Back from a rental firm that hires out press-tending robots by the week. They need a pneumatic tool changer, and this job is its robot-side plate: the half that stays on the wrist, picks up a gripper unaided, and passes air and signals to it. They want 500 a year. The gripper-side half is a separate job and will be drawn to suit ours.

What they told me:

- Tools weigh up to 100 kg, with the centre of mass on the wrist's axis, up to 150 mm from the joint. Normal running is 2 g, gravity included, and the joint must stay shut. An emergency stop is 5 g, and the tool must stay on.
- Site air is 0.39 to 0.68 MPa, through a two-position valve on each robot. If the air fails, the tool must stay on.
- Hired crews park tools badly. The unit must pick one up from 2 mm away, and a tool must not go on turned half round.
- Eight air lines to the tool, three of them ready for 8 mm hose.
- Sixteen signals at 24 V, up to 3 A each and 20 A together. The signal connector gets tugged sideways with 100 N.
- The controller must be told "tool held" and "tool released". It must never read "held" with no tool there, or after the air has failed. Their fitter must be able to change a dead sensor with the unit on the robot.
- Robot wrist: ISO 9409-1-125-6-M10, with an 80 mm locating recess and a 10 mm dowel.
- Coupling face at most 90 mm from the wrist. Nothing more than 150 mm from the wrist's axis, with hoses and cable plug off. At most 6 kg.
- Drawing oil and metal dust everywhere, and units come back dirty.

We are a machining shop. One fitter builds and tests each unit with hand tools and simple gauges, and we can take on one complex production tool at most.

## Design

**What the tool does to the joint**

At 2 g across the axis the tool tips the joint with 100 × 9.81 × 2 × 0.15 = 294 N m. In a 5 g stop it is 736 N m, or 4.9 kN if the stop pulls straight. The lowest air pressure, 0.39 MPa, sets the lock, and the highest sets the stresses.

I make the body 178 mm across with two flats 152 mm apart, so the tool tips most easily about an edge 76 mm from the axis. Keeping it shut at 2 g takes 294 / 0.076 = 3.9 kN of pull.

**Multiplying the air, not the piston**

In the 5 g stop the pull grows with distance from the tipping edge. With the lock acting at 34.6 mm radius, the mean lever is (76² + 34.6²/2) / 76 = 84 mm, so the lock carries 736 / 0.084 = 8.8 kN.

A piston pulling the tool directly needs 8,800 / 0.39 = 22,600 mm², a bore of 170 mm. At 85 mm radius that swallows the mounting screws and the air outlets, which stand at 50 and 76. Five stacked 80 mm pistons, each with 10 mm of head and 17 of stroke, are 135 mm tall, and 90 is allowed.

So the piston drives a cam forward, and the cam wedges six balls outward under a 45° ring in the tool. A 12° wedge multiplies by 1/tan 12° = 4.7. An 80 mm bore gives 5,027 mm² × 0.39 = 1.96 kN, hence 9.2 kN of pull. I count on two thirds after friction, 6.1 kN, which has to be tested. Tipping then takes 6.1 × 76 = 464 N m.

In the stop the balls drive the cam back with 8.8 × tan 12° = 1.87 kN, just under the air's 1.96. A stop slanted 27° outward is harder still: 4.9 × √(150² + 76²) = 824 N m about the edge, 9.8 kN on the lock and 2.08 kN on the cam, so there friction has to make up the rest. Air in the tool's eight lines pushes the joint apart too, on 21 mm cones with at most 8 × 346 × 0.39 = 1.08 kN, or 92 N m about the edge. That raises the two to 2.10 and 2.32 kN, and both then need friction. Even straight across, a 15° wedge would be driven back with 2.36 kN, and a 63 mm piston gives only 1.2 kN. A much larger bore runs into the mounting screws: their holes start 45.5 mm from the axis, and a seal must fit in between.

**Staying on without air**

A spring behind the piston is the usual answer. To keep the joint shut at 2 g it needs 3.9 / (4.7 × 0.66) = 1.26 kN, which takes two thirds of the 1.84 kN that opens the lock at low pressure, before the spring is compressed any further.

I put the brake in the cam's track instead. Ahead of the wedge lies a land of 53.9 mm, and ahead of that a round ridge of 54.4 mm. If air fails, the balls settle on the land and the tool sags about 0.5 mm. To release it, the cam would have to lift the tool over the ridge. On the 10° slope behind the ridge, the tool's weight pushes the cam forward with 981 × tan 10° = 173 N.

Further forward, a 25° taper draws the tool up, and a short 45° nose starts the balls outward.

**Steel where the balls bear, aluminium elsewhere**

The balls press on the wedge with an estimated 4.9 GPa at 0.68 MPa, so the cam is 100Cr6 at 62 HRC, in grease. The flange cradles the balls in its holes and is 420 stainless at 55 HRC, which also resists dirty returns. Each hole narrows outward, so no ball can fall out.

The six M8 screws have their heads in the flange and their threads in the plate behind. The aluminium body is only clamped between, so the tool's pull never hangs on it. The same body in steel would add about 3.5 kg and miss the mass limit. In the stop, 4.9 kN acts 203 mm above the plate, and the worst of the six screws carries about 3.8 kN, or 104 MPa on 36.6 mm².

The piston is 7075-T6. Cam and stem guide it, and its head keeps 0.2 mm from the bore all round.

The flange's boss centres the tool, and two 8 mm pins set its angle. One stands 2.5° off the line through the other and the axis, so a tool turned half round would have to shift 2.3 mm sideways to go on, and the boss prevents that.

**An adapter that watches the lock**

M10 screws on the wrist's 125 mm circle can't pass through the body. Their holes reach out to 68 mm radius, and the air ports' drillings reach in to 67. An adapter is needed anyway, so it houses the sensing too.

A steel peg on the piston carries a flag, 14 × 2.5 mm, into a sealed well in this plate. Two inductive switches look at it from the side, 14.5 mm apart, which is the clamped stroke. "Held" is on from 13.25 to 15.75 mm. When the air fails, a hanging tool of 100 kg pushes the cam back to 12.3 mm with 981 × tan 12° = 209 N, less friction, and with no tool the cam runs on to 17, so neither reads as held at rest. On its way to 17, at 50 mm/s, it crosses the range in 2.5 / 50 = 0.05 s. The switches sit in a slot open to the rim.

Two bought pieces in the box complete "held", wired in series behind its switch. A pressure switch, on a tee in the hose close to the lock's elbow, opens below 0.35 MPa. Without it, a light tool, or one resting on top of the joint, would still read as held with the air gone. A time relay in the robot's cabinet then passes the signal on after 1 s, as an empty cam would otherwise show "held" in passing.

**Air and signals at the rim**

Eight Rc3/8 ports feed 10 mm outlets in the face, each with a 21 mm cone for the tool's rubber bush. Three carry elbows for 8 mm tube. Two more, with smaller threads, feed the lock.

The signals need no electronics. Sixteen spring probes are wired straight to a 20-pin receptacle, rated 5 A a contact. The other four pins serve the switches, through a lead with a grommet, a tie and a sealed in-line M5 plug. Plug and socket are moulded to their leads and screwed together, as a plain latched pair would let oil in to its contacts.

A 100 N tug upwards acts 50 mm out from the flat: 5 N m. Upper screws alone would sit 7 mm from the tipping edge and take 357 N each. Two lower ears bring that to 5,000 / 29 / 2 = 86 N. Tugged down, the block tips about the ears' lower edge, and the upper screws take 5,000 / 27 / 2 = 93 N. Steel sleeves carry the screws' clamping, so the plastic can't creep.

**Making 500 a year**

Most metal pieces are turned and milled from bar, with the rim ports drilled in an indexing jig. The rear cover is laser-cut sheet. The one complex tool goes to the contact housing, a thin-walled box with bosses, ribs and cored lugs that would be slow to mill. It is PBT-GF30, moulded with one slide. Its foam gasket needs only a steel-rule die.

**Building and servicing**

1. Dowel, seal and flange go into the body, then two M3 screws hold the flange while the M8 are out. The pins follow.
2. The piston, with its peg, enters from behind. A relief in the bore carries its seal past the air drilling.
3. The balls go in from inside the boss and are pushed out against their lips. Only then does the cam pass: 28.22 mm radius against 28.36.
4. Cover, sensor plate, contact block and elbows follow, then a leak test.

On a robot, the sensor plate goes on first and the rest is screwed to it. A dead switch is unplugged, unscrewed through the slot, and its successor set until it answers with half its face covered. Before the old one comes out, the empty lock is run forward and its air shut off and vented, as the well holds the lock's air. A two-ended plug gauge, which we turn and put in the box, then pushes the cam back by hand until its shoulder meets the boss. One end reaches 3.75 mm in and leaves the cam at 13.25, for "held"; the other reaches 15.75 and leaves it at 1.25, for "released". Without air the pressure switch is open, so the "held" switch is read with a meter on the wire ahead of it.

**Against the brief**

- 2 g, joint shut: met by calculation, 464 − 92 = 372 N m at the lowest pressure against 1.96 × 168 = 329 about the edge at the worst slant. The friction allowance is to be tested.
- 5 g, tool stays on: to be tested. At 0.39 MPa, with the tool's lines full, a stop straight across exceeds the air by 7% and the worst slanted one by 18% before friction helps. If friction falls short, the wedge has to be flattened to 10°: 10.9 × tan 10° = 1.92 kN. The faces gape for a moment. If the cam does slip, it stops 2.2 mm back, where the balls lie on the land and no longer drive it, and the ridge keeps the tool on.
- Air failure: missed. Ridge and land hold a hanging tool, which is to be tested. But with the tool pressed against the joint, the balls have 0.5 mm of play over a ridge 0.25 mm high, and shaking could carry the cam back. A light spring has to keep it forward. At 5 g the cam, piston and peg, 0.43 kg, pull back with 0.43 × 5 × 9.81 = 21 N, and the spring must push harder. Its wire, coils and room must be worked out, as only 4 mm are free behind the piston's head when the lock is open.
- Pick-up from 2 mm: an estimated 1.2 kN of the 1.96 available; to be tested.
- One way round: met, as long as the tool's bore has well under 2.3 mm of play on the boss.
- Eight air lines, three with elbows: met.
- Signals: met, 5 A a contact and 30 A in all, against 3 and 20.
- 100 N tug: met, 93 N an M4 screw at most, and the ears bend with 86 × 5.5 / 26.7 = 18 MPa, where PBT-GF30 breaks at about 130.
- Held and released signals: met, once the pressure switch and the time relay are wired in. The empty lock's whole stroke takes 17 / 50 = 0.34 s. Whoever fits the unit checks that it stays under 1 s at the lowest air, so that no crossing, forward or back, outlasts the relay. If the air fails, the pressure switch ends "held" wherever the cam stands. At its 0.35 MPa the joint still takes 372 × 0.35 / 0.39 = 334 N m, against 329 at 2 g.
- Sensor change on the robot: to be tested. The switch comes out through the slot, and the gauge in the box holds the lock part-way while the new one is set.
- Wrist: met, six 11 mm holes on 125 mm, a 79.94 mm pilot and a 10 mm dowel hole.
- Face height: met, 81 of 90 mm.
- Reach from the axis: met, about 130 of 150 mm at the lead's loop.
- Mass: met, 5.35 of 6 kg by estimate.
- One complex tool: met, the housing's mould. 500 a year: not shown. In some 1,750 working hours a fitter has 3.5 for each unit, so building, soldering and testing must be timed.
- Oil and dust: to be tested. Cylinder, well, the block's wiring and the in-line plug are sealed, but the cam's cup and the probes lie open when no tool is on. If grit jams the cam or balls, or bridges the probes, the idle face needs a cover.

Two more points: the cam isn't stainless, so it needs fresh grease at each service, and its wear at 0.68 MPa is unproven. That takes a cycle test, and a regulator in the lock's air if the track dents. Nothing draws the balls back but the tool's ring as it leaves.

Still to be drawn, as the model that follows doesn't have it: the spring that keeps the cam forward. No release without it.

design.py (build123d, millimetres) builds the pieces and their assembly, and ends with product, the parts list, where each made piece names the folder of its shop programs. Its other words: bodies: what moves as one, the first standing still; joins: how the copies of a body hold; joints: a tree, each at 0 in the pose drawn; holds_by: the pair that keeps a setting, or hand, or load; flexible: thin and springy; stops: copies that meet at the end of a range; followers: pushed along until they touch; cables: drawn only; order: each copy with the way it comes from, and how far; show: about six seconds of the product at work; pushed: stays until it is moved on; part_of: the larger machine; yearly: how many are made in a year; spec: the ratings, loads, sizes and flows of such a product; aside: pushed off its place meanwhile; drives: what moves each axis; tools: tool points with their payload. Part 1 of 2:

FILE: design.py
"""Master plate of a pneumatic ball-lock tool changer for 100 kg, with contact block and sensor plate."""
import math
from collections import namedtuple

from build123d import *

# Heights count from the coupling face toward the tool; angles run anticlockwise from +x, seen from the tool.

Thread = namedtuple("Thread", "d pitch drill tapped drilled", defaults=(0, 0))
Round = namedtuple("Round", "d length")
ORing = namedtuple("ORing", "bore cord")
FaceGroove = namedtuple("FaceGroove", "inside outside depth")
RadialGroove = namedtuple("RadialGroove", "d width")
Stud = namedtuple("Stud", "flats height free engaged")  # hexagon, thread in view, thread in the port
Elbow = namedtuple("Elbow", "port swivel turn")  # angles: of its port, from straight down, of its hexagon

EDGE, LEAD_IN = 0.4, 0.8  # broken edges; chamfers where pieces go together
GROOVE_CORNER = 0.5
PLAY = 0.06  # comes off each pilot; anodising takes back up to 0.03
DRILL_POINT = 140

# Body
BODY_D, FLATS = 178, 152
BODY_H = 46
SPIGOT_D, SPIGOT_H = 125, 3  # goes into an adapter; screws and pin as ISO 9409-1-100-6-M8
BORE = 80  # the air cylinder
REAR = -BODY_H - SPIGOT_H
RELIEF_D, RELIEF_Z, SEAL_RAMP = 81.2, REAR + 6, 20  # lets the piston's seal pass the lock drilling on its way in
BOLT_R, BOLTS, BOLT_D = 50, 6, 8
BOLT_HOLE, BOLT_L = 9, 60
PORT_R, PORT_HOLE, PORT_CONE, PORT_Z = 76, 10, 21, -27
PORT_ANGLES = (0, 20, 40, 140, 160, 180, 200, 220)
PORT_THREAD = Thread(16.66, 1.337, 15, 18, 22)  # Rc3/8 to ISO 7-1 at its gauge diameter, without its taper
LOCK_THREAD = Thread(9.73, 0.907, 8.7, 8.5, 12)  # Rc1/8 likewise
LOCK_ANGLE, UNLOCK_ANGLE = 340, 320
AIRWAY_D, AIRWAY_START, LOCK_Z, UNLOCK_Z = 3.5, 6, REAR + 3.7, -18  # slanted drillings: where they leave the ports' axes and meet the bore
SIGHT_ANGLES, SIGHT_W, SIGHT_L, SIGHT_H = (128, 232), 3.2, 4.2, 5  # slots that line up with the tool plate's
FACE_SEAL, FACE_GROOVE = ORing(84, 1.5), FaceGroove(83, 87, 1.1)  # under the flange and under the cover

# Flange with boss
FLANGE_D = 119
FLANGE_T, CUP_DEPTH, FLOOR_D, FLOOR_Z = 14, 12.5, 68, -17  # the cup's floor reaches into the cylinder
BOSS_D, BOSS_BORE, BOSS_H, BOSS_TAPER, BOSS_TAPER_H = 76, 58, 23, 30, 5
GUIDE_D, GUIDE_TOP, GUIDE_RAMP = 56.5, 9.5, 30  # the cup's lower part guides the cam, and takes the balls' side load
COLLAR_D, COLLAR_END = 34, -24  # the stem's guide
STEM_D, STEM_PLAY, STEM_RAMP = 20, 0.08, 30  # a cone behind the cam's pilot leads the stem through its seal
STEM_SEAL, STEM_GROOVE, STEM_SEAL_Z = ORing(20, 2.5), RadialGroove(24.1, 3.3), -18.5
BOLT_SEAT = Round(14, 8.5)
KEEPERS, KEEPER_ANGLE, KEEPER_HOLE, KEEPER_SEAT = 2, 150, 3.4, Round(6.5, 3.5)  # M3, hold the flange while the M8 screws are out
KEEPER_THREAD, KEEPER_L = Thread(3, 0.5, 2.5, 7, 9), 16
DOWEL_ANGLE, DOWEL_D = 220, 10
DOWEL_L, DOWEL_M6, DOWEL_PRESS, DOWEL_SLIP = 30, 0.01, 9.97, 10.05  # its holes in the body and in the flange
DOWEL_SUNK, DOWEL_VENT = 0.3, 4  # it stays under the face; the vent also takes a drift

# Balls
BALL_D, BALL_Z = 14.288, 11  # 9/16 in
BALL_OUT = 35.5  # the ball's centre when the lip holds it
BALL_HOLE, LIP_ANGLE = 14.5, 14
BALL_REST = (33.5, BALL_OUT, 29.7, 29.7, 33.5, 34.5)  # unlocked, each ball lies loose in its hole

# Cam
CAM_FRONT, CAM_FRONT_D, CAM_RECESS_D, CAM_RECESS_H = 6, 49, 35.5, 9
CAM_H, CAM_D = 18, GUIDE_D - PLAY  # its skirt runs in the flange
CAM_NOSE_H, CAM_LIFT = 1, 25  # a 45 deg nose throws the balls out, and a flatter taper draws the tool up
CAM_RIDGE_D, CAM_RIDGE_R, CAM_REVERSE = 54.4, 2, 10  # fail-safe: behind a round ridge, a reverse taper leads down to the land
CAM_LAND_D, CAM_LAND_H, CAM_WEDGE = 53.9, 1.4, 12
CAM_VENT_D, CAM_VENT_R, CAM_VENT_ANGLE = 3.5, 12.5, 85  # takes a pin spanner, and vents the cup
CAM_PILOT_D, CAM_PILOT_H, CAM_SCREW_L = 17, 5, 16  # the pilot is smaller than the stem, and leaves a web to the vent
STROKE, LOCKED = 17, 14.5  # the balls pass the ridge at 10.1, and leave the land at 12.3; a tool stops the cam at 14.5

# Piston, measured from its rear stop face
PISTON_D, HUB_D, HUB_H, HEAD_H = 79.6, 44, 4, 10  # skirt and stem guide it, so only its seal touches the bore
NEST_D, NEST_Z = 38, COLLAR_END - STROKE - REAR
STEM_TOP = CAM_FRONT - CAM_H + CAM_PILOT_H - REAR
PISTON_SEAL, PISTON_GROOVE, PISTON_SEAL_Z = ORing(74, 3.5), RadialGroove(74, 4.7), 9.5
HUB_SLOT_W, HUB_SLOT_H = 15, 2  # lets air behind the hub, and holds the piston while the cam is tightened
CAM_THREAD, PEG_THREAD = Thread(8, 1.25, 6.8, 14.5, 17.5), Thread(8, 1.25, 6.8, 14, 16.5)

# Alignment pins: one stands off the line, so that a tool fits one way only
PIN_R, PIN_ANGLES, PIN_D, PIN_H, PIN_LAND, PIN_NOSE_R = 51.75, (90, 272.5), 8, 18.5, 6, 2.7
PIN_DEPTH, PIN_PLAY, PIN_POCKET = 27, 0.02, 8.1  # the flange locates them, the body only seats them
PIN_NECK_Z, PIN_NECK_D, PIN_NECK_W = -20.5, 6.4, 5.6  # the set screw's seat
SET_THREAD, SET_L, SET_MOUTH = Thread(5, 0.8, 4.2), 10, Round(5.5, 9)

# Rear cover and stepped pin
COVER_D, COVER_BORE, COVER_T = 124, 16, 4  # thick enough to leave a land under each countersink
COVER_SCREW_R, COVER_SCREW_ANGLE, COVER_HOLE, COVER_SINK, COVER_SCREW_L = 53, 15, 5.5, 11.6, 12
COVER_SCREW_HEAD = 11.2  # lies 0.2 under the face
COVER_THREAD = Thread(5, 0.8, 4.2, 10, 13)
STEP_ANGLE, STEP_BIG, STEP_SMALL, STEP_HOLE = 30, Round(10, 14), Round(8, 8), 10.8
STEP_PLAY, STEP_PRESS = 0.04, 0.03  # it slips into the body, and is pressed into the sensor plate

# Sensor plate, measured from the seat of the cover; robot face to ISO 9409-1-125-6-M10
SEAT = REAR - COVER_T
PLATE_D, PLATE_T, PLATE_RIM = 148, 28, 6.5
PILOT_D, PILOT_H = 80, 5
WRIST_R, WRIST_ANGLE, WRIST_HOLE, WRIST_SEAT = 62.5, 15, 11, Round(17.5, 11)
WRIST_DOWEL_ANGLE, WRIST_DOWEL = 105, Round(10, 12)
BOLT_THREAD = Thread(BOLT_D, 1.25, 6.8, 18, 22)
WELL_D, WELL_H, WELL_MOUTH, WELL_RAMP = 14.5, 27, 17.5, 30  # a cone leads the peg in, and the wall keeps it off the switches
WELL_SEAL, WELL_GROOVE = ORing(22, 2), FaceGroove(20.4, 25.7, 1.5)  # the groove pinches the ring's outside, so that it stays in overhead
BAY_ANGLE, BAY_W, BAY_R, BAY_CORNER, BAY_ROOF, BAY_FLARE = 337, 23, 21, 6.5, 1.2, 1.5  # the switches' slot; unplugged, a box spanner passes over each
CLIP_ANGLE, CLIP_Z, CLIP_THREAD, CLIP_SCREW_L = 323.5, -12, Thread(4, 0.7, 3.3, 8, 9.5), 10  # holds the switches' leads
FACE = PILOT_H + PLATE_T - SEAT  # the coupling face above the floor

# Switches and peg
# The flag is centred on one switch when unlocked, and on the other when a tool is clamped. Each switch is screwed in until it
# answers with half its face covered, and locked by its nut; shims under the peg trim the middle on a gauge tool.
# "Locked" is then on from 13.25 to 15.75: off on the land (12.3, a fifth of the face covered) and with no tool (17, an eighth).
UNLOCK_SWITCH_Z, SWITCH_GAP = -22, 0.5
SWITCH_HEIGHTS = (UNLOCK_SWITCH_Z + LOCKED, UNLOCK_SWITCH_Z)
SWITCH_THREAD, SWITCH_BORE = Thread(5, 0.5, 4.5, 8, 9), 4
SWITCH_MOUTH_R = BAY_R - SWITCH_THREAD.drilled  # here a countersink leads the O-ring from the thread into the bore
SWITCH_NOSE, SWITCH_SEAL, SWITCH_GROOVE, SWITCH_SEAL_AT = Round(3.95, 6.5), ORing(2.5, 1), RadialGroove(2.5, 1.4), 3  # it seals in the reamed bore at any setting
SWITCH_OUT, SWITCH_HEX, SWITCH_HEX_H, SWITCH_TAIL_L, SWITCH_PLUG = 5, 6, 6, 4, Round(6.5, 15)
SWITCH_NUT, SWITCH_NUT_H = 8, 2.5
PEG_D, PEG_FLAG, PEG_TIP_H, PEG_STUD, PEG_NECK, PEG_SLOT_W, PEG_SLOT_H = 10, Round(14, 2.5), 2, 12, Round(6.3, 2.5), 1.5, 1.2
PEG_SHIM = Round(14, 0.5)  # 0 to 1 mm of rings, chosen at assembly
PEG_SEAT = REAR + HUB_SLOT_H - PEG_SHIM.length
PEG_FLAG_Z = SEAT + UNLOCK_SWITCH_Z - PEG_SEAT
PEG_L = PEG_FLAG.length / 2 + PEG_TIP_H - PEG_FLAG_Z

# Contact block, measured from the middle of its flat at the coupling face
BLOCK_W, BLOCK_TOP, LUG_L, LUG_ROUND, LUG_END_ROUND = 58, -1, 33.5, 3, 0.8
LUG_BOTTOM, BOX_W, BOX_L, BLOCK_BOTTOM, WALL, DRAFT = -13.5, 48, 23.5, -36, 2.5, 0.75
NOSE_W, NOSE_L, NOSE_ROOF, NOSE_START = 32, 38.5, -8, 22.5
TRAY_W, TRAY_FROM, TRAY_TO, TRAY_CORNER, TRAY_Z = 45, 3.5, 22, 3, -4  # guards the probes, and takes the tool's contact pad
DECK_T, ROOM_BEVEL = 4, 5  # the room's upper corners keep clear of the lugs' sleeves
RIBS, RIB_PITCH, RIB_T = 3, 6, 1.1
DIMPLE_X, DIMPLE_Y, DIMPLE = 11.5, -25, Round(2, 0.2)
LUG_SCREW_X, LUG_SCREW_Z, WASHER_BORE, WASHER = 24.8, -8, 4.3, Round(9, 0.8)
LUG_THREAD, LUG_SCREW_L = Thread(4, 0.7, 3.3, 12, 15), 45
SLEEVE_D, SLEEVE_BORE, SLEEVE_HOLE, SLEEVE_DRAFT = 5.5, 4.3, 5.6, 0.5  # steel sleeves bear the screws' 1.5 N m, so that the plastic can't creep
EAR_X, EAR_Z, EAR_W, EAR_T, EAR_SCREW_L = 29.5, -30, 10, 4, 12  # two lower screws take the pull of the robot's cable
GASKET_W, GASKET_TOP, GASKET_BOTTOM, GASKET_BEVEL, GASKET_ROUND = 48.6, -5.7, -36.3, 6.6, 4  # the gasket's pocket in the flat
GASKET_T, GASKET_SUNK, GASKET_PLAY = 1.5, 1, 0.2  # closed-cell foam shuts the room for the wires
LUG_POCKET_X, LUG_POCKET_Z, LUG_POCKET_W, LUG_POCKET_H, LUG_POCKET_L = 18.9, -7.3, 2.4, 7.5, 10  # cores the lug
BLOCK_PEG_X, BLOCK_PEG_Z, BLOCK_PEG_D, BLOCK_PEG_L = 12, -3.2, 3, 3
PROBE_PITCH, PROBE_ROW, PROBE_ROWS, PROBE_FIRST = 7.6, 5.1, (5, 6, 5), 8.6
PROBE_POCKET, PROBE_HEAD, PROBE_TIP_Z, PROBE_TOOTH = Round(5, 1.5), Round(4.3, 1.8), -1.2, 1.5
PROBE_D, PROBE_L, PROBE_TAIL, PROBE_SHANK, PROBE_TRAVEL = 3, 9, Round(1.5, 2), 1.8, 2
SOCKET_Z, SOCKET_FLANGE, SOCKET_FLANGE_T, SOCKET_SCREW_PITCH = -20, 32, 2, 26
SOCKET_D, SOCKET_L, SOCKET_THREAD_L = 25, 11.5, 6  # M25 x 1, its thread as rings
SOCKET_HOLE, SOCKET_BACK, SOCKET_CUP, SOCKET_RINGS = 19, 4, 3, ((0, 1), (3.5, 7), (7, 12))
SOCKET_SEAL, SOCKET_GROOVE = ORing(20, 1), FaceGroove(19.2, 22, 0.75)  # under its flange
SOCKET_BOSS_D, SOCKET_BOSS_L, SOCKET_BOSS_ROUND, SOCKET_PILOT = 6, 7.5, 2, 2.3
GROMMET_X, GROMMET_Y, GROMMET_Z, GROMMET_SEAT_D = 8, -8, -35.2, 11  # a spot face thins the wall to suit the grommet
LEAD_D = 3.4
SWITCH_LEAD_D, CORE_D, WIRE_D = 2.6, 1, 1.3  # the lead's cores are 0.14 mm2, the probes' wires 0.34 mm2 in ETFE
PLUG_X, PLUG_Y, PLUG_Z, PLUG_ANGLE, PLUG_L = 42.3, -90.4, -55, 21, 11  # where the sealed in-line plug meets its socket
LEAD_SOCKET = Round(8, 15)  # its moulding takes both switch leads

# Push-in elbows for 8 mm tube
PORT_ELBOWS = (Elbow(0, -36, 0), Elbow(20, -40, 30), Elbow(40, -40, 0))
LOCK_ELBOWS = (Elbow(LOCK_ANGLE, -38, 15), Elbow(UNLOCK_ANGLE, -78, 30))
PORT_STUD, LOCK_STUD = Stud(17, 7, 4.2, 7), Stud(12, 5, 3.5, 6)
TUBE_D, ELBOW_BORE, ELBOW_SLEEVE, ELBOW_NECK_D, ELBOW_H = 8, 6, Round(14, 10.8), 11.6, 17
CUP_D, CUP_FROM, CUP_TO, ELBOW_RING, BUTTON_FROM, BUTTON_TO = 15.2, 6.5, 19, Round(14, 1.2), 21, 22.6  # the end that takes the tube


def sin(angle):
    return math.sin(math.radians(angle))


def cos(angle):
    return math.cos(math.radians(angle))


def tan(angle):
    return math.tan(math.radians(angle))


def polar(r, angle, z=0):
    return (r * cos(angle), r * sin(angle), z)


def radial(r, angle, z):
    """A place on a radius, with its own z pointing outward and its own x pointing down."""
    return Rot(0, 0, angle) * Pos(r, 0, z) * Rot(0, 90, 0)


def on_flat(x, z, side):
    """A place on the body's flat at +y or -y, with its own z pointing outward."""
    return Pos(x, side * FLATS / 2, z) * Rot(-90 * side, 0, 0)


def chamfered(corners):
    """The points of an outline whose corners are (r, z), or (r, z, chamfer)."""
    points = []
    for k, (r, z, *size) in enumerate(corners):
        for other in (corners[k - 1], corners[(k + 1) % len(corners)]) if size else ():
            part = size[0] / math.dist((r, z), other[:2])
            points.append((r + (other[0] - r) * part, z + (other[1] - z) * part))
        points += [] if size else [(r, z)]
    return points


def half_section(corners):
    """The sketch of a turned shape, to be revolved about z."""
    return Face(Wire.make_polygon([(r, 0, z) for r, z in chamfered(corners)]))


def turned(corners):
    return Solid.revolve(half_section(corners), 360, Axis.Z)


def chamfered_hole(d, depth):
    CounterSinkHole(d / 2, d / 2 + EDGE, depth, 90)


def drill_point(d, depth):
    with Locations((0, 0, -depth)):
        Cone(0, d / 2, d / 2 / tan(DRILL_POINT / 2), align=DOWN, mode=Mode.SUBTRACT)


def dowel_hole(d, depth):
    chamfered_hole(d, depth)
    drill_point(d, depth)


def tapped_hole(thread):
    Hole(thread.d / 2, thread.tapped)
    Hole(thread.drill / 2, thread.drilled)
    drill_point(thread.drill, thread.drilled)


def rim_port(thread):
    tapped_hole(thread)
    CounterSinkHole(thread.d / 2, thread.d / 2 + LEAD_IN, thread.tapped, 90)


def face_groove(groove, plane):
    with BuildSketch(plane) as ring:
        Circle(groove.outside / 2)
        Circle(groove.inside / 2, mode=Mode.SUBTRACT)
    extrude(ring.sketch, -groove.depth, mode=Mode.SUBTRACT)


def circles(part, z, largest):
    """The round edges at a height, up to a diameter."""
    return part.edges().filter_by(GeomType.CIRCLE).filter_by(lambda edge: abs(edge.arc_center.Z - z) < 0.01 and edge.radius <= largest / 2 + 0.01)


def round_corners(part, groove):
    fillet(part.edges().filter_by(GeomType.CIRCLE).filter_by(lambda edge: abs(2 * edge.radius - groove.d) < 0.01), GROOVE_CORNER)


UP, DOWN = (Align.CENTER, Align.CENTER, Align.MIN), (Align.CENTER, Align.CENTER, Align.MAX)
FLIP = Rot(180, 0, 0)
BOLT_ANGLES = [k * 360 / BOLTS for k in range(BOLTS)]
KEEPER_ANGLES = [KEEPER_ANGLE + k * 360 / KEEPERS for k in range(KEEPERS)]
COVER_ANGLES = [COVER_SCREW_ANGLE + a for a in BOLT_ANGLES]
WRIST_ANGLES = [WRIST_ANGLE + a for a in BOLT_ANGLES]
PINS = [polar(PIN_R, a) for a in PIN_ANGLES]
LUGS, EARS = [(side * LUG_SCREW_X, LUG_SCREW_Z) for side in (-1, 1)], [(side * EAR_X, EAR_Z) for side in (-1, 1)]
PROBES = [((k - (count - 1) / 2) * PROBE_PITCH, -PROBE_FIRST - row * PROBE_ROW) for row, count in enumerate(PROBE_ROWS) for k in range(count)]
SOCKET_SCREWS = [(x * SOCKET_SCREW_PITCH / 2, z * SOCKET_SCREW_PITCH / 2) for z in (1, -1) for x in (-1, 1)]
CONTACTS = [polar(r, 360 * (k + 0.5) / count - 90)[:2] for r, count in SOCKET_RINGS for k in range(count)]
DOWEL_HOLE_DEPTH, STEP_HOLE_DEPTH = DOWEL_L - FLANGE_T + 1.5, STEP_BIG.length - COVER_T + 0.6


# ---------------------------------------------------------------- made pieces

BODY_SECTION = [
    (FLANGE_D / 2, 0, EDGE), (BODY_D / 2, 0, EDGE), (BODY_D / 2, -BODY_H, EDGE), (SPIGOT_D / 2 - PLAY / 2, -BODY_H),
    (SPIGOT_D / 2 - PLAY / 2, REAR, EDGE), (RELIEF_D / 2, REAR, EDGE / 2), (RELIEF_D / 2, RELIEF_Z), (BORE / 2, RELIEF_Z + (RELIEF_D - BORE) / 2 / tan(SEAL_RAMP)),
    (BORE / 2, -FLANGE_T, EDGE), (FLANGE_D / 2, -FLANGE_T)]


def gasket_corners(inset=0.0):
    """Anticlockwise, seen from the contact block."""
    x, top, bottom, bevel = GASKET_W / 2 - inset, GASKET_TOP - inset, GASKET_BOTTOM + inset, GASKET_BEVEL - inset * (1 - tan(22.5))
    half = [(x, bottom), (x, top - bevel), (x - bevel, top)]
    return half + [(-x, z) for x, z in half[::-1]]


def gasket_outline(inset=0.0):
    outline = Face(Wire.make_polygon(gasket_corners(inset)))
    return outline.fillet_2d(GASKET_ROUND - inset, outline.vertices())


def airway(angle, z):
    """Start, direction and length of the drilling from a lock port to the bore."""
    start, end = Vector(polar(BODY_D / 2 - AIRWAY_START, angle, PORT_Z)), Vector(polar(BORE / 2, angle, z))
    return start, (end - start).normalized(), (end - start).length + 1.5


def make_body():
    flange_seat, robot_face = Plane.XY.offset(-FLANGE_T), Plane.XY.offset(REAR).reverse()
    with BuildPart() as body:
        revolve(half_section(BODY_SECTION), Axis.Z)
        with BuildSketch(Plane.YZ):  # the flats
            Polygon((FLATS / 2 - 2 * EDGE, EDGE), (FLATS / 2, -EDGE), (FLATS / 2, EDGE - BODY_H), (FLATS / 2 - 2 * EDGE, -EDGE - BODY_H),
                    (BODY_D, -EDGE - BODY_H), (BODY_D, EDGE), align=None)
            mirror(about=Plane.YZ)
        extrude(amount=BODY_D, both=True, mode=Mode.SUBTRACT)
        with BuildSketch():
            with Locations([Rot(0, 0, a) * Pos(BODY_D / 2, 0) for a in SIGHT_ANGLES]):
                SlotOverall(2 * SIGHT_L, SIGHT_W)
        extrude(amount=-SIGHT_H, mode=Mode.SUBTRACT)

        # tool air: a cone for the tool plate's rubber bushing, down to a port in the rim
        with Locations([polar(PORT_R, a) for a in PORT_ANGLES]):
            CounterSinkHole(PORT_HOLE / 2, PORT_CONE / 2, -PORT_Z, 90)
        with Locations([radial(BODY_D / 2, a, PORT_Z) for a in PORT_ANGLES]):
            rim_port(PORT_THREAD)

        # lock and unlock air
        for angle, z in ((LOCK_ANGLE, LOCK_Z), (UNLOCK_ANGLE, UNLOCK_Z)):
            with Locations(radial(BODY_D / 2, angle, PORT_Z)):
                rim_port(LOCK_THREAD)
            start, along, length = airway(angle, z)
            with Locations(Plane(start, z_dir=along)):
                Cylinder(AIRWAY_D / 2, length, align=UP, mode=Mode.SUBTRACT)

        # under the flange
        face_groove(FACE_GROOVE, flange_seat)
        with Locations(flange_seat):
            with PolarLocations(BOLT_R, BOLTS):
                Hole(BOLT_HOLE / 2)
            with PolarLocations(BOLT_R, KEEPERS, KEEPER_ANGLE):
                tapped_hole(KEEPER_THREAD)
            with Locations(polar(BOLT_R, DOWEL_ANGLE)):
                dowel_hole(DOWEL_PRESS, DOWEL_HOLE_DEPTH)
                Hole(DOWEL_VENT / 2)
            with Locations(PINS):
                chamfered_hole(PIN_POCKET, PIN_DEPTH - FLANGE_T)

        # robot side
        face_groove(FACE_GROOVE, robot_face)
        with Locations([Pos(polar(COVER_SCREW_R, a, REAR)) * FLIP for a in COVER_ANGLES]):
            tapped_hole(COVER_THREAD)
        with Locations(Pos(polar(BOLT_R, STEP_ANGLE, REAR)) * FLIP):
            chamfered_hole(STEP_BIG.d, STEP_HOLE_DEPTH)

        # in the flats: the pins' set screws, and the contact block's screws, pegs and gasket
        for x, y, _ in PINS:
            with Locations(on_flat(x, PIN_NECK_Z, math.copysign(1, y))):
                CounterBoreHole(SET_THREAD.d / 2, SET_MOUTH.d / 2, SET_MOUTH.length, FLATS / 2 - abs(y))
        with Locations([on_flat(x, z, -1) for x, z in LUGS + EARS]):
            tapped_hole(LUG_THREAD)
        with Locations([on_flat(side * BLOCK_PEG_X, BLOCK_PEG_Z, -1) for side in (-1, 1)]):
            dowel_hole(BLOCK_PEG_D, BLOCK_PEG_L + 1)
        extrude(on_flat(0, 0, -1) * gasket_outline(), -GASKET_SUNK, mode=Mode.SUBTRACT)
    return body.part


BOSS_TIP_D = BOSS_D - 2 * BOSS_TAPER_H * tan(BOSS_TAPER)
FLANGE_SECTION = [
    (BOSS_BORE / 2, BOSS_H, EDGE), (BOSS_TIP_D / 2, BOSS_H), (BOSS_D / 2, BOSS_H - BOSS_TAPER_H), (BOSS_D / 2, 0, EDGE),
    (FLANGE_D / 2 - PLAY / 2, 0, EDGE), (FLANGE_D / 2 - PLAY / 2, -FLANGE_T, LEAD_IN),
    (FLOOR_D / 2, -FLANGE_T, LEAD_IN), (FLOOR_D / 2, FLOOR_Z, EDGE), (COLLAR_D / 2, FLOOR_Z, LEAD_IN), (COLLAR_D / 2, COLLAR_END, LEAD_IN),
    (STEM_D / 2, COLLAR_END, LEAD_IN), (STEM_D / 2, STEM_SEAL_Z - STEM_GROOVE.width / 2), (STEM_GROOVE.d / 2, STEM_SEAL_Z - STEM_GROOVE.width / 2),
    (STEM_GROOVE.d / 2, STEM_SEAL_Z + STEM_GROOVE.width / 2), (STEM_D / 2, STEM_SEAL_Z + STEM_GROOVE.width / 2), (STEM_D / 2, -CUP_DEPTH, EDGE),
    (GUIDE_D / 2, -CUP_DEPTH, EDGE), (GUIDE_D / 2, GUIDE_TOP), (BOSS_BORE / 2, GUIDE_TOP + (BOSS_BORE - GUIDE_D) / 2 / tan(GUIDE_RAMP))]
LIP_START = BALL_OUT + (BALL_D / 2 / cos(LIP_ANGLE) - BALL_HOLE / 2) / tan(LIP_ANGLE)  # where the ball's hole begins to narrow


def make_flange():
    inside, outside = GUIDE_D / 2 - 3, BOSS_D / 2 + 1
    ball_hole = turned([(0, inside), (BALL_HOLE / 2, inside), (BALL_HOLE / 2, LIP_START), (BALL_HOLE / 2 - (outside - LIP_START) * tan(LIP_ANGLE), outside), (0, outside)])
    with BuildPart() as flange:
        revolve(half_section(FLANGE_SECTION), Axis.Z)
        round_corners(flange, STEM_GROOVE)
        with Locations(polar(BOLT_R, DOWEL_ANGLE)):
            Hole(DOWEL_SLIP / 2)
        with Locations(PINS):
            Hole(PIN_D / 2)
        chamfer(circles(flange, -FLANGE_T, DOWEL_SLIP), EDGE)
        with PolarLocations(BOLT_R, BOLTS):
            CounterBoreHole(BOLT_HOLE / 2, BOLT_SEAT.d / 2, BOLT_SEAT.length)
        with PolarLocations(BOLT_R, KEEPERS, KEEPER_ANGLE):
            CounterBoreHole(KEEPER_HOLE / 2, KEEPER_SEAT.d / 2, KEEPER_SEAT.length)
        chamfer(circles(flange, 0, BOLT_SEAT.d), EDGE / 2)
        with Locations([radial(0, a, BALL_Z) for a in BOLT_ANGLES]):
            add(ball_hole, mode=Mode.SUBTRACT)
    return flange.part


def along_taper(start, r, angle):
    """The point at radius r of a taper that runs back from start."""
    return (r, start[1] - abs(r - start[0]) / tan(angle))


CAM_NOSE_END = (CAM_FRONT_D / 2 + CAM_NOSE_H, -CAM_NOSE_H)
CAM_APEX = along_taper(CAM_NOSE_END, CAM_RIDGE_D / 2 + CAM_RIDGE_R * (cos((CAM_LIFT - CAM_REVERSE) / 2) / cos((CAM_LIFT + CAM_REVERSE) / 2) - 1), CAM_LIFT)  # before it is rounded
CAM_LAND_START = along_taper(CAM_APEX, CAM_LAND_D / 2, CAM_REVERSE)
CAM_LAND_END = (CAM_LAND_D / 2, CAM_LAND_START[1] - CAM_LAND_H)
CAM_TRACK = [(CAM_FRONT_D / 2, 0), CAM_NOSE_END, CAM_APEX, CAM_LAND_START, CAM_LAND_END, along_taper(CAM_LAND_END, CAM_D / 2, CAM_WEDGE)]
CAM_SECTION = [
    (BOLT_HOLE / 2, -CAM_RECESS_H), (CAM_RECESS_D / 2, -CAM_RECESS_H, 0.6), (CAM_RECESS_D / 2, 0, EDGE / 2), *CAM_TRACK, (CAM_D / 2, -CAM_H, EDGE),
    (CAM_PILOT_D / 2, -CAM_H, EDGE), (CAM_PILOT_D / 2, CAM_PILOT_H - CAM_H, EDGE), (BOLT_HOLE / 2, CAM_PILOT_H - CAM_H)]


def make_cam():
    with BuildPart() as cam:
        revolve(half_section(CAM_SECTION), Axis.Z)
        fillet(circles(cam, CAM_APEX[1], CAM_D), CAM_RIDGE_R)
        with Locations(polar(CAM_VENT_R, CAM_VENT_ANGLE)):
            Hole(CAM_VENT_D / 2)
    return cam.part


STEM_R, STEM_PILOT_R = (STEM_D - STEM_PLAY) / 2, (CAM_PILOT_D - STEM_PLAY) / 2
STEM_PILOT_FOOT = (STEM_PILOT_R, STEM_TOP - CAM_PILOT_H)
PISTON_SECTION = [
    (0, 0), (HUB_D / 2, 0, EDGE), (HUB_D / 2, HUB_H), (PISTON_D / 2, HUB_H, EDGE),
    (PISTON_D / 2, PISTON_SEAL_Z - PISTON_GROOVE.width / 2), (PISTON_GROOVE.d / 2, PISTON_SEAL_Z - PISTON_GROOVE.width / 2),
    (PISTON_GROOVE.d / 2, PISTON_SEAL_Z + PISTON_GROOVE.width / 2), (PISTON_D / 2, PISTON_SEAL_Z + PISTON_GROOVE.width / 2),
    (PISTON_D / 2, HUB_H + HEAD_H, EDGE), (NEST_D / 2, HUB_H + HEAD_H), (NEST_D / 2, NEST_Z), (STEM_R, NEST_Z),
    along_taper(STEM_PILOT_FOOT, STEM_R, STEM_RAMP), STEM_PILOT_FOOT, (STEM_PILOT_R, STEM_TOP - 1), (STEM_PILOT_R - 0.5, STEM_TOP), (0, STEM_TOP)]


def make_piston():
    with BuildPart() as piston:
        revolve(half_section(PISTON_SECTION), Axis.Z)
        round_corners(piston, PISTON_GROOVE)
        Box(PISTON_D, HUB_SLOT_W, HUB_SLOT_H, align=UP, mode=Mode.SUBTRACT)
        with Locations((0, 0, STEM_TOP)):
            tapped_hole(CAM_THREAD)
        with Locations(Pos(0, 0, HUB_SLOT_H) * FLIP):
            tapped_hole(PEG_THREAD)
    return piston.part


PIN_SHANK_R = (PIN_D - PIN_PLAY) / 2
PIN_NOSE_Z = PIN_H - PIN_NOSE_R
PIN_TAPER = math.degrees(math.atan2(PIN_SHANK_R, PIN_NOSE_Z - PIN_LAND) - math.asin(PIN_NOSE_R / math.hypot(PIN_SHANK_R, PIN_NOSE_Z - PIN_LAND)))
PIN_NOSE_START = (PIN_NOSE_R * cos(PIN_TAPER), PIN_NOSE_Z + PIN_NOSE_R * sin(PIN_TAPER))


def make_alignment_pin():
    with BuildPart() as pin:
        with BuildSketch(Plane.XZ):
            with BuildLine():
                shank = chamfered([(0, PIN_H), (0, -PIN_DEPTH), (PIN_SHANK_R, -PIN_DEPTH, EDGE), (PIN_SHANK_R, PIN_LAND), PIN_NOSE_START])
                Polyline(shank)
                RadiusArc(PIN_NOSE_START, (0, PIN_H), -PIN_NOSE_R)
            make_face()
            with Locations((PIN_NECK_D / 2, PIN_NECK_Z)):
                Rectangle(PIN_D, PIN_NECK_W, align=(Align.MIN, Align.CENTER), mode=Mode.SUBTRACT)
        revolve(axis=Axis.Z)
    return pin.part


def make_rear_cover():
    with BuildPart() as cover:
        Cylinder(COVER_D / 2, COVER_T, align=UP)
        Hole(COVER_BORE / 2)
        with PolarLocations(BOLT_R, BOLTS):
            Hole(BOLT_HOLE / 2)
        with Locations(polar(BOLT_R, STEP_ANGLE)):
            Hole(STEP_HOLE / 2)
        with Locations([Pos(polar(COVER_SCREW_R, a)) * FLIP for a in COVER_ANGLES]):
            CounterSinkHole(COVER_HOLE / 2, COVER_SINK / 2, counter_sink_angle=90)
    return cover.part


STEP_SECTION = [(0, STEP_BIG.length), ((STEP_BIG.d - STEP_PLAY) / 2, STEP_BIG.length, LEAD_IN), ((STEP_BIG.d - STEP_PLAY) / 2, 0),
                ((STEP_SMALL.d + STEP_PRESS) / 2, 0), ((STEP_SMALL.d + STEP_PRESS) / 2, -STEP_SMALL.length, LEAD_IN), (0, -STEP_SMALL.length)]


def make_stepped_pin():
    with BuildPart() as pin:
        revolve(half_section(STEP_SECTION), Axis.Z)
    return pin.part


PLATE_SECTION = [
    (0, -WELL_H), (WELL_D / 2, -WELL_H), (WELL_D / 2, (WELL_D - WELL_MOUTH) / 2 / tan(WELL_RAMP)), (WELL_MOUTH / 2, 0),
    (SPIGOT_D / 2, 0), (SPIGOT_D / 2, PLATE_RIM, EDGE), (PLATE_D / 2, PLATE_RIM, LEAD_IN),
    (PLATE_D / 2, -PLATE_T, LEAD_IN), (PILOT_D / 2 - PLAY / 2, -PLATE_T), (PILOT_D / 2 - PLAY / 2, -PLATE_T - PILOT_H, LEAD_IN), (0, -PLATE_T - PILOT_H)]
BAY_MOUTH = math.sqrt(PLATE_D**2 - BAY_W**2) / 2 - BAY_FLARE


def make_sensor_plate():
    with BuildPart() as plate:
        revolve(half_section(PLATE_SECTION), Axis.Z)
        with BuildSketch(Plane.XY.offset(-BAY_ROOF)):
            with Locations(Rot(0, 0, BAY_ANGLE) * Pos(BAY_R, 0)):
                RectangleRounded(PLATE_D, BAY_W, BAY_CORNER, align=(Align.MIN, Align.CENTER))
            with Locations(Rot(0, 0, BAY_ANGLE) * Pos(BAY_MOUTH - BAY_W / 2, 0)):
                Polygon((0, 0), (BAY_W, -BAY_W), (BAY_W, BAY_W), align=None)
        extrude(amount=-PLATE_T - PILOT_H, mode=Mode.SUBTRACT)
        with Locations([radial(BAY_R, BAY_ANGLE, z) for z in SWITCH_HEIGHTS]):
            tapped_hole(SWITCH_THREAD)
        with Locations([radial(SWITCH_MOUTH_R, BAY_ANGLE, z) for z in SWITCH_HEIGHTS]):
            CounterSinkHole(SWITCH_BORE / 2, SWITCH_THREAD.drill / 2, SWITCH_MOUTH_R - 2, 90)
        with Locations(radial(PLATE_D / 2, CLIP_ANGLE, CLIP_Z - CLIP_HX)):
            tapped_hole(CLIP_THREAD)
        face_groove(WELL_GROOVE, Plane.XY)
        with PolarLocations(BOLT_R, BOLTS):
            tapped_hole(BOLT_THREAD)
        with Locations(polar(BOLT_R, STEP_ANGLE)):
            dowel_hole(STEP_SMALL.d, STEP_SMALL.length + 2)
        with PolarLocations(WRIST_R, BOLTS, WRIST_ANGLE):
            CounterBoreHole(WRIST_HOLE / 2, WRIST_SEAT.d / 2, WRIST_SEAT.length)
        with Locations(Pos(polar(WRIST_R, WRIST_DOWEL_ANGLE, -PLATE_T)) * FLIP):
            dowel_hole(*WRIST_DOWEL)
    return plate.part


PEG_SECTION = [
    (0, PEG_STUD), (PEG_THREAD.d / 2, PEG_STUD, LEAD_IN), (PEG_THREAD.d / 2, PEG_NECK.length), (PEG_NECK.d / 2, PEG_NECK.length), (PEG_NECK.d / 2, 0), (PEG_D / 2, 0),
    (PEG_D / 2, PEG_FLAG_Z + PEG_FLAG.length / 2), (PEG_FLAG.d / 2, PEG_FLAG_Z + PEG_FLAG.length / 2, EDGE / 2), (PEG_FLAG.d / 2, PEG_TIP_H - PEG_L, EDGE / 2),
    (PEG_D / 2, PEG_TIP_H - PEG_L), (PEG_D / 2, -PEG_L, LEAD_IN), (0, -PEG_L)]


def make_peg():
    with BuildPart() as peg:
        revolve(half_section(PEG_SECTION), Axis.Z)
        with Locations((0, 0, -PEG_L)):
            Box(PEG_FLAG.d, PEG_SLOT_W, PEG_SLOT_H, align=UP, mode=Mode.SUBTRACT)
    return peg.part


def drafted(width, top, bottom, radius, start, end, flat_top=False, bevel=0):
    """A bar along -y with round lower corners, and a bevel on the upper ones; it has these sizes at its end, and grows by the draft toward the flat."""
    outlines = []
    for depth in (start, end):
        more = (end - depth) * tan(DRAFT)
        half, high, low = width / 2 + more, top + (0 if flat_top else more), bottom - more
        corners = [(-half, high, bevel), (-half, low), (half, low), (half, high, bevel)]
        outline = Wire.make_polygon([(x, -depth, z) for x, z in chamfered([corner if bevel else corner[:2] for corner in corners])])
        outlines.append(Face(outline).fillet_2d(radius, [v for v in outline.vertices() if v.Z < low + 1]).outer_wire())
    return Solid.make_loft(outlines, ruled=True)


def core_pin(x, z, d, tip, root, draft=DRAFT):
    """A round pin along y with draft, d across at its tip; tip and root are depths from the flat."""
    length = abs(tip - root)
    return Solid.make_cone(d / 2, d / 2 + length * tan(draft), length, Plane((x, -tip, z), z_dir=(0, tip - root, 0)))


def sunk(outline, floor, draft):
    """A pocket with that outline at its floor, opening upward through the housing's top."""
    return Solid.extrude_taper(Face(Wire.make_polygon([(x, y, floor) for x, y in outline])), (0, 0, 1 - floor), -draft)


def housing_channel():
    """The gap between the two lugs, with round shoulders."""
    x, lean = NOSE_W / 2 - 0.3, (BLOCK_TOP - NOSE_ROOF) * tan(DRAFT)
    half = [(x, NOSE_ROOF), (x + lean, BLOCK_TOP), (x + 4, BLOCK_TOP), (x + 4, 0)]
    with BuildPart() as channel:
        with BuildSketch(Plane.XZ) as section:
            Polygon(*half, *[(-x, z) for x, z in half[::-1]], align=None)
            fillet(section.vertices().group_by(Axis.Y)[1].sort_by(Axis.X)[1:3], LUG_ROUND - 0.5)
        extrude(amount=NOSE_L)
        split(bisect_by=Plane((0, -NOSE_START, NOSE_ROOF), z_dir=(0, -cos(DRAFT), sin(DRAFT))))
    return channel.part


def housing_lugs():
    """The probe deck with its two lugs."""
    channel = housing_channel()
    with BuildPart() as lugs:
        add(drafted(BLOCK_W - 0.4, BLOCK_TOP, LUG_BOTTOM, LUG_ROUND, 0, LUG_L, flat_top=True))
        fillet(lugs.edges().group_by(Axis.Z)[-1].filter_by(lambda edge: abs(edge.center().X) > 1), LUG_ROUND)
        add(channel, mode=Mode.SUBTRACT)
        fillet(lugs.edges().group_by(Axis.Y)[0], LUG_END_ROUND)
    return lugs.part


def housing_boss(x):
    """A boss for one of the receptacle's upper screws."""
    with BuildPart() as boss:
        with BuildSketch(Plane.XY.offset(NOSE_ROOF)):
            with Locations((x, -NOSE_L)):
                Rectangle(SOCKET_BOSS_D - 0.2, 2 * SOCKET_BOSS_L)
        extrude(amount=TRAY_Z - NOSE_ROOF, taper=DRAFT)
        fillet(boss.edges().group_by(Axis.Z)[-1].filter_by(Axis.Y), SOCKET_BOSS_ROUND)
    return boss.part


def housing_skin():
    """The housing's outside: what the cavity and the top slide give it."""
    lugs, bosses = housing_lugs(), [housing_boss(x) for x, _ in SOCKET_SCREWS[:2]]
    x, c, rib_h = TRAY_W / 2, TRAY_CORNER, TRAY_Z - NOSE_ROOF
    half_tray = [(x - c, -TRAY_FROM), (x, -TRAY_FROM - c), (x, c - TRAY_TO), (x - c, -TRAY_TO), (x - c - 1, -TRAY_TO - 0.6), (NOSE_W / 2 - 1, -TRAY_TO - 2)]
    with BuildPart() as skin:
        add(lugs)
        add(drafted(BOX_W, NOSE_ROOF, BLOCK_BOTTOM, LUG_ROUND + 1, 0, BOX_L, flat_top=True))
        add(drafted(NOSE_W, NOSE_ROOF, BLOCK_BOTTOM + 0.3, LUG_ROUND, 1, NOSE_L, flat_top=True))
        with BuildSketch(Plane.XZ):  # the ears
            with Locations((0, EAR_Z)):
                SlotCenterToCenter(2 * EAR_X, EAR_W)
        extrude(amount=EAR_T, taper=DRAFT)
        add(sunk([(-x, y) for x, y in half_tray] + half_tray[::-1], TRAY_Z, 4), mode=Mode.SUBTRACT)
        with Locations([(side * DIMPLE_X, DIMPLE_Y, NOSE_ROOF) for side in (-1, 1)]):
            Cone(DIMPLE.d / 2 - DIMPLE.length, DIMPLE.d / 2, DIMPLE.length, align=DOWN, mode=Mode.SUBTRACT)
        with BuildSketch(Plane.XZ.offset(NOSE_START - 0.5)):
            with Locations((0, NOSE_ROOF)), GridLocations(RIB_PITCH, 0, RIBS, 1):
                Trapezoid(RIB_T + 2 * rib_h * tan(2), rib_h, 88, align=(Align.CENTER, Align.MIN))
        extrude(amount=NOSE_L - NOSE_START + 0.5)
        add(bosses)
        split(bisect_by=Plane.XZ.offset(NOSE_L), keep=Keep.BOTTOM)
    return skin.part


def housing_room():
    """The room for the wires, open toward the flat, with the receptacle's hole."""
    with BuildPart() as room:
        add(drafted(BOX_W - 2 * WALL, TRAY_Z - DECK_T - 0.4, BLOCK_BOTTOM + WALL, LUG_ROUND - 1, -1, BOX_L - WALL, bevel=ROOM_BEVEL))
        add(drafted(NOSE_W - 2 * WALL, NOSE_ROOF - WALL, BLOCK_BOTTOM + WALL + 0.3, 1, BOX_L - WALL - 1, NOSE_L - WALL))
        add([core_pin(x, SOCKET_Z + z, SOCKET_BOSS_D - 0.6, NOSE_L - SOCKET_BOSS_L - 1, NOSE_L) for x, z in SOCKET_SCREWS[2:]], mode=Mode.SUBTRACT)
        add(core_pin(0, SOCKET_Z, SOCKET_HOLE, NOSE_L, NOSE_L - WALL - 0.5))
    return room.part


def housing_rear_pins():
    return [core_pin(x, z, SLEEVE_HOLE, tip, -1, SLEEVE_DRAFT) for places, tip in ((LUGS, LUG_L), (EARS, EAR_T)) for x, z in places]


def housing_front_pins():
    """Holes and pockets that the cavity forms from the front."""
    floors = [Plane((side * LUG_POCKET_X, LUG_POCKET_L - LUG_L, LUG_POCKET_Z), x_dir=(1, 0, 0), z_dir=(0, -1, 0)) for side in (-1, 1)]
    return [*(core_pin(x, SOCKET_Z + z, SOCKET_PILOT, NOSE_L - SOCKET_BOSS_L + 1, NOSE_L + 1) for x, z in SOCKET_SCREWS),
            *(Solid.extrude_taper(Face.make_rect(LUG_POCKET_W, LUG_POCKET_H, floor), (0, -LUG_POCKET_L - 1, 0), -DRAFT) for floor in floors)]


def housing_pegs():
    return [core_pin(s * BLOCK_PEG_X, BLOCK_PEG_Z, BLOCK_PEG_D - 0.15, -BLOCK_PEG_L, 0) for s in (-1, 1)]


def probe_holes(d):
    r, depth = PROBE_POCKET.d / 2, PROBE_POCKET.length
    hole = turned([(0, 1), (r, 1), (r, -depth), (d / 2, -depth), (d / 2, -DECK_T - ROOM_BEVEL), (0, -DECK_T - ROOM_BEVEL)])
    return [Pos(x, y, TRAY_Z) * hole for x, y in PROBES]


def make_contact_housing():
    skin, room = housing_skin(), housing_room()
    with BuildPart() as housing:
        add(skin)
        add(housing_pegs())
        add([room, *housing_rear_pins(), *housing_front_pins()], mode=Mode.SUBTRACT)
        add(probe_holes(PROBE_D), mode=Mode.SUBTRACT)
        with Locations((GROMMET_X, GROMMET_Y, GROMMET_Z)):
            Hole(GROMMET_HOLE / 2, WALL)
            Cylinder(GROMMET_SEAT_D / 2, WALL, align=DOWN, mode=Mode.SUBTRACT)
    return housing.part


def sleeve_of(length):
    with BuildPart() as sleeve:
        Cylinder(SLEEVE_D / 2, length, align=DOWN)
        Hole(SLEEVE_BORE / 2)
    return sleeve.part


def make_lug_sleeve():
    return sleeve_of(LUG_L)


def make_ear_sleeve():
    return sleeve_of(EAR_T)


def make_block_gasket():
    with BuildPart() as gasket:
        extrude(gasket_outline(GASKET_PLAY), GASKET_T)
    return gasket.part


# ---------------------------------------------------------------- bought pieces

def make_cap_screw(d, length):
    """ISO 4762."""
    head, key = {3: (5.5, 2.5), 4: (7, 3), 8: (13, 6)}[d]
    with BuildPart() as screw:
        revolve(half_section([(0, d), (head / 2, d, d / 12), (head / 2, 0), (d / 2, 0), (d / 2, -length, d / 12), (0, -length)]), Axis.Z)
        with BuildSketch(Plane.XY.offset(d)):
            RegularPolygon(key / 2, 6, major_radius=False)
        extrude(amount=-0.55 * d, mode=Mode.SUBTRACT)
    return screw.part


def make_cover_screw():
    """ISO 10642 M5."""
    r = COVER_THREAD.d / 2
    with BuildPart() as screw:
        revolve(half_section([(0, 0), (COVER_SCREW_HEAD / 2, 0), (r, r - COVER_SCREW_HEAD / 2), (r, -COVER_SCREW_L, 0.5), (0, -COVER_SCREW_L)]), Axis.Z)
        with BuildSketch():
            RegularPolygon(1.5, 6, major_radius=False)
        extrude(amount=-2.2, mode=Mode.SUBTRACT)
    return screw.part


def make_set_screw():
    """ISO 4026 M5."""
    with BuildPart() as screw:
        revolve(half_section([(0, 0), (SET_THREAD.d / 2, 0), (SET_THREAD.d / 2, -SET_L, 0.6), (0, -SET_L)]), Axis.Z)
        with BuildSketch():
            RegularPolygon(1.25, 6, major_radius=False)
        extrude(amount=-3, mode=Mode.SUBTRACT)
    return screw.part


def make_tapping_screw():
    """Pan head, 2.9 x 8."""
    with BuildPart() as screw:
        revolve(half_section([(0, 2.4), (2.75, 2.4), (2.75, 0), (1.45, 0), (1.45, -5.8), (0.3, -8), (0, -8)]), Axis.Z)
        fillet(screw.edges().sort_by(Axis.Z)[-1], 1)
        with Locations((0, 0, 2.4)):
            Box(3, 0.7, 1.3, align=DOWN, mode=Mode.SUBTRACT)
            Box(0.7, 3, 1.3, align=DOWN, mode=Mode.SUBTRACT)
    return screw.part


def make_washer(bore, outside, thickness):
    with BuildPart() as washer:
        Cylinder(outside / 2, thickness, align=UP)
        Hole(bore / 2)
    return washer.part


def make_o_ring(bore, cord):
    with BuildPart() as ring:
        Torus((bore + cord) / 2, cord / 2)
    return ring.part


def make_ball():
    with BuildPart() as ball:
        Sphere(BALL_D / 2)
    return ball.part


def make_dowel():
    """ISO 8734."""
    r = (DOWEL_D + DOWEL_M6) / 2
    with BuildPart() as dowel:
        revolve(half_section([(0, 0), (r - 2 * tan(15), 0), (r, 2), (r, DOWEL_L), (0, DOWEL_L)]), Axis.Z)
        fillet(dowel.edges().sort_by(Axis.Z)[-1], 0.9)
    return dowel.part


PROBE_SEAT = TRAY_Z - PROBE_POCKET.length
PROBE_HEAD_Z = PROBE_TIP_Z - PROBE_HEAD.length - PROBE_SEAT
PROBE_COLLAR_H = PROBE_HEAD_Z - PROBE_TRAVEL
PROBE_CRIMP_Z, PROBE_SLIDER = -1, Round(2.3, 3)
PROBE_PRESS, PROBE_BARB, PROBE_BARB_HEIGHTS = 0.02, Round(3.09, 0.8), (-0.5, -1.6)  # two barbs bite into the housing


def make_probe_sleeve():
    neck, bore = PROBE_SHANK / 2 + 0.03, PROBE_SLIDER.d / 2 + 0.03
    r = (PROBE_D + PROBE_PRESS) / 2
    barbs = [corner for z in PROBE_BARB_HEIGHTS for corner in ((r, z), (PROBE_BARB.d / 2, z), (r, z - PROBE_BARB.length))]
    with BuildPart() as sleeve:
        revolve(half_section([
            (neck, PROBE_COLLAR_H), (PROBE_D / 2 + 0.4, PROBE_COLLAR_H), (PROBE_D / 2 + 0.4, 0), (r, 0), *barbs, (r, -PROBE_L, EDGE),
            (PROBE_TAIL.d / 2, -PROBE_L), (PROBE_TAIL.d / 2, -PROBE_L - PROBE_TAIL.length), (0, -PROBE_L - PROBE_TAIL.length), (0, 1 - PROBE_L),
            (bore, 1 - PROBE_L), (bore, PROBE_CRIMP_Z), (neck, PROBE_CRIMP_Z)]), Axis.Z)
    return sleeve.part

def make_probe_plunger():
    top, foot, tooth = PROBE_HEAD_Z + PROBE_HEAD.length, PROBE_CRIMP_Z - PROBE_SLIDER.length, PROBE_TOOTH / 2
    with BuildPart() as plunger:
        revolve(half_section([
            (0, top), (PROBE_HEAD.d / 2, top), (PROBE_HEAD.d / 2, PROBE_HEAD_Z), (PROBE_SHANK / 2, PROBE_HEAD_Z), (PROBE_SHANK / 2, PROBE_CRIMP_Z),
            (PROBE_SLIDER.d / 2, PROBE_CRIMP_Z), (PROBE_SLIDER.d / 2, foot), (0, foot)]), Axis.Z)
        for plane in (Plane.XZ, Plane.YZ):  # crossed vees leave a serrated tip
            with BuildSketch(plane):
                with Locations([(k * tooth, top) for k in (-1, 1)]):
                    Polygon((0.2 - tooth, 0), (0, -0.2), (tooth - 0.2, 0), align=None)
            extrude(amount=PROBE_HEAD.d, both=True, mode=Mode.SUBTRACT)
    return plunger.part


SOCKET_INSERT_R, SOCKET_INSERT_TOP, SOCKET_PIN_D = SOCKET_HOLE / 2 - 1, 3, 1.5
SOCKET_INSERT_RIM = [(SOCKET_INSERT_R, -SOCKET_BACK), (SOCKET_INSERT_R, 1.5), (SOCKET_INSERT_R + 1, 1.5), (SOCKET_INSERT_R + 1, 2.5), (SOCKET_INSERT_R, 2.5), (SOCKET_INSERT_R, SOCKET_INSERT_TOP)]


def make_receptacle_shell():
    r = SOCKET_D / 2
    ridges = [(r - 0.6 * (k % 2 == 0), SOCKET_L - k / 2) for k in range(2 * SOCKET_THREAD_L + 1)]
    with BuildPart() as shell:
        with BuildSketch():
            RectangleRounded(SOCKET_FLANGE, SOCKET_FLANGE, 3)
            Circle(r - 2, mode=Mode.SUBTRACT)
            with Locations(SOCKET_SCREWS):
                Circle(1.6, mode=Mode.SUBTRACT)
        extrude(amount=SOCKET_FLANGE_T)
        revolve(half_section([*SOCKET_INSERT_RIM, (r - 2.2, SOCKET_INSERT_TOP), (r - 2.2, SOCKET_L), *ridges,
                              (r - 0.6, 0), (SOCKET_HOLE / 2 - 0.15, 0), (SOCKET_HOLE / 2 - 0.15, -SOCKET_BACK, 0.3)]), Axis.Z)
        face_groove(SOCKET_GROOVE, Plane.XY.reverse())
        with Locations((0, r - 2.4, SOCKET_INSERT_TOP)):
            Box(2, 1.8, SOCKET_L - SOCKET_INSERT_TOP - 1, align=UP)  # key
    return shell.part


def make_receptacle_insert():
    with BuildPart() as insert:
        revolve(half_section([(0, -SOCKET_BACK), *SOCKET_INSERT_RIM, (0, SOCKET_INSERT_TOP)]), Axis.Z)
        with Locations(CONTACTS):
            Hole(SOCKET_PIN_D / 2)
    return insert.part


def make_receptacle_pin():
    with BuildPart() as pin:
        revolve(half_section([(0, SOCKET_L - 2), (SOCKET_PIN_D / 2, SOCKET_L - 2, EDGE), (SOCKET_PIN_D / 2, SOCKET_INSERT_TOP + 1), (1, SOCKET_INSERT_TOP),
                              (SOCKET_PIN_D / 2, SOCKET_INSERT_TOP), (SOCKET_PIN_D / 2, -SOCKET_BACK), (1, -SOCKET_BACK), (1, -SOCKET_BACK - SOCKET_CUP), (0, -SOCKET_BACK - SOCKET_CUP)]), Axis.Z)
    return pin.part


GROMMET_HOLE = 5  # hole in the panel
GROMMET_T = 1.5  # panel thickness
GROMMET_BORE = 3  # bore; it stretches over the lead, and seals on it
GROMMET_OD = 8  # flange diameter
GROMMET_F = 1.5  # flange thickness, each side
GROMMET_H = 4.5  # height over all
GROMMET_SKIN = 0  # skin that closes the bore at the outer face, 0 if open


def make_grommet():
    with BuildPart() as grommet:
        with Locations((0, 0, GROMMET_F / 2), (0, 0, -GROMMET_T - GROMMET_F / 2)):
            Cylinder(GROMMET_OD / 2, GROMMET_F)
        fillet(grommet.edges(), 0.4 * GROMMET_F)
        with Locations((0, 0, -GROMMET_T / 2)):
            Cylinder(GROMMET_HOLE / 2, GROMMET_T)  # the groove that the panel sits in
        with Locations((0, 0, GROMMET_F - GROMMET_SKIN)):
            Cylinder(GROMMET_BORE / 2, GROMMET_H - GROMMET_SKIN, align=(Align.CENTER, Align.CENTER, Align.MAX), mode=Mode.SUBTRACT)
        rims = grommet.edges().filter_by(GeomType.CIRCLE).filter_by(lambda e: abs(e.radius - GROMMET_BORE / 2) < 0.01).sort_by(Axis.Z)
        fillet(rims[:1] if GROMMET_SKIN else rims, 0.2 * GROMMET_F)
    return grommet.part


TIE_BUNDLE = LEAD_D  # the tie takes the pull on the lead
TIE_W = 2.5  # strap width
TIE_T = 1  # strap thickness
TIE_HEAD_L = 5  # head length, along the strap
TIE_HEAD_W = 4.7  # width over all, across the head or its screw eye
TIE_HEAD_H = 3.6  # head height, outward from the bundle
TIE_HOLE = 0  # screw hole in the eye, 0 without one
TIE_EYE_T = 0  # thickness of the eye, 0 without one


def make_cable_tie():
    r = TIE_BUNDLE / 2
    with BuildPart() as tie:
        with Locations((-r - TIE_T / 2, 0, -r - TIE_HEAD_H / 2)):
            Box(TIE_HEAD_L, TIE_HEAD_W, TIE_HEAD_H)
            fillet(tie.edges().filter_by(Axis.Z), TIE_HEAD_L / 5)
            fillet(tie.faces().sort_by(Axis.Z)[0].edges(), TIE_T / 3)
            Box(TIE_T * 2, TIE_W + 0.6, TIE_HEAD_H, mode=Mode.SUBTRACT)  # the slot for the tail
            Box(TIE_T, TIE_W, TIE_HEAD_H)  # the tail, cut flush
        with BuildSketch(Plane.XZ):  # the strap leaves the head sideways and comes back down into it
            Circle(r + TIE_T)
            with Locations((-(r + TIE_T) / 2, -(r + TIE_T) / 2)):
                Rectangle(r + TIE_T, r + TIE_T)
            Circle(r, mode=Mode.SUBTRACT)
            with Locations((-r / 2, -r / 2)):
                Rectangle(r, r, mode=Mode.SUBTRACT)
        extrude(amount=TIE_W / 2, both=True)
        if TIE_HOLE:  # the screw eye below the head, its back flush with the head's side, so that the tail runs along the wall
            with BuildSketch(Plane((-r - TIE_T / 2 - TIE_HEAD_L / 2, 0, -r - TIE_HEAD_H - TIE_HOLE), (0, 1, 0), (1, 0, 0))):
                Circle(TIE_HOLE)
                with Locations((0, TIE_HOLE / 2 + 0.5)):
                    Rectangle(1.4 * TIE_HOLE, TIE_HOLE + 1)
                Circle(TIE_HOLE / 2, mode=Mode.SUBTRACT)
            extrude(amount=TIE_EYE_T)
    return tie.part


CLIP_D = 5  # diameter of the cable or bundle that it holds
CLIP_W = 10  # width of the band
CLIP_T = 1.2  # thickness of the band
CLIP_BEND = 1  # inner radius of the upper leg's bend
CLIP_HOLE = 4.4  # screw hole
CLIP_HX = 10.5  # from the cable's axis to the screw
CLIP_END = 15.5  # from the cable's axis to the legs' end


def make_clip():
    r, b = CLIP_D / 2 + CLIP_T / 2, CLIP_BEND + CLIP_T / 2  # to the middle of the band: the loop, the upper leg's bend
    zl, zu = r + CLIP_T / 2, 1.5 * CLIP_T + 0.2
    fall = math.asin((zl - zu - b) / (r + b))
    xb = (r + b) * math.cos(fall)
    deg = math.degrees(fall)
    with BuildPart() as band:
        with BuildLine(Plane.XZ) as path:
            Line((CLIP_END, CLIP_T / 2), (0, CLIP_T / 2))
            CenterArc((0, zl), r, -90, -270 - deg)
            CenterArc((xb, zu + b), b, 180 - deg, 90 + deg)
            Line((xb, zu), (CLIP_END, zu))
        with BuildSketch(Plane(origin=(CLIP_END, 0, CLIP_T / 2), x_dir=(0, 1, 0), z_dir=(-1, 0, 0))):
            Rectangle(CLIP_W, CLIP_T)
        sweep(path=path.line)
        with Locations((CLIP_HX, 0)):
            Cylinder(CLIP_HOLE / 2, 10, mode=Mode.SUBTRACT)
        fillet(band.edges().filter_by(Axis.Z).group_by(Axis.X)[-1], 0.4 * CLIP_W)  # the legs' rounded ends
    return band.part
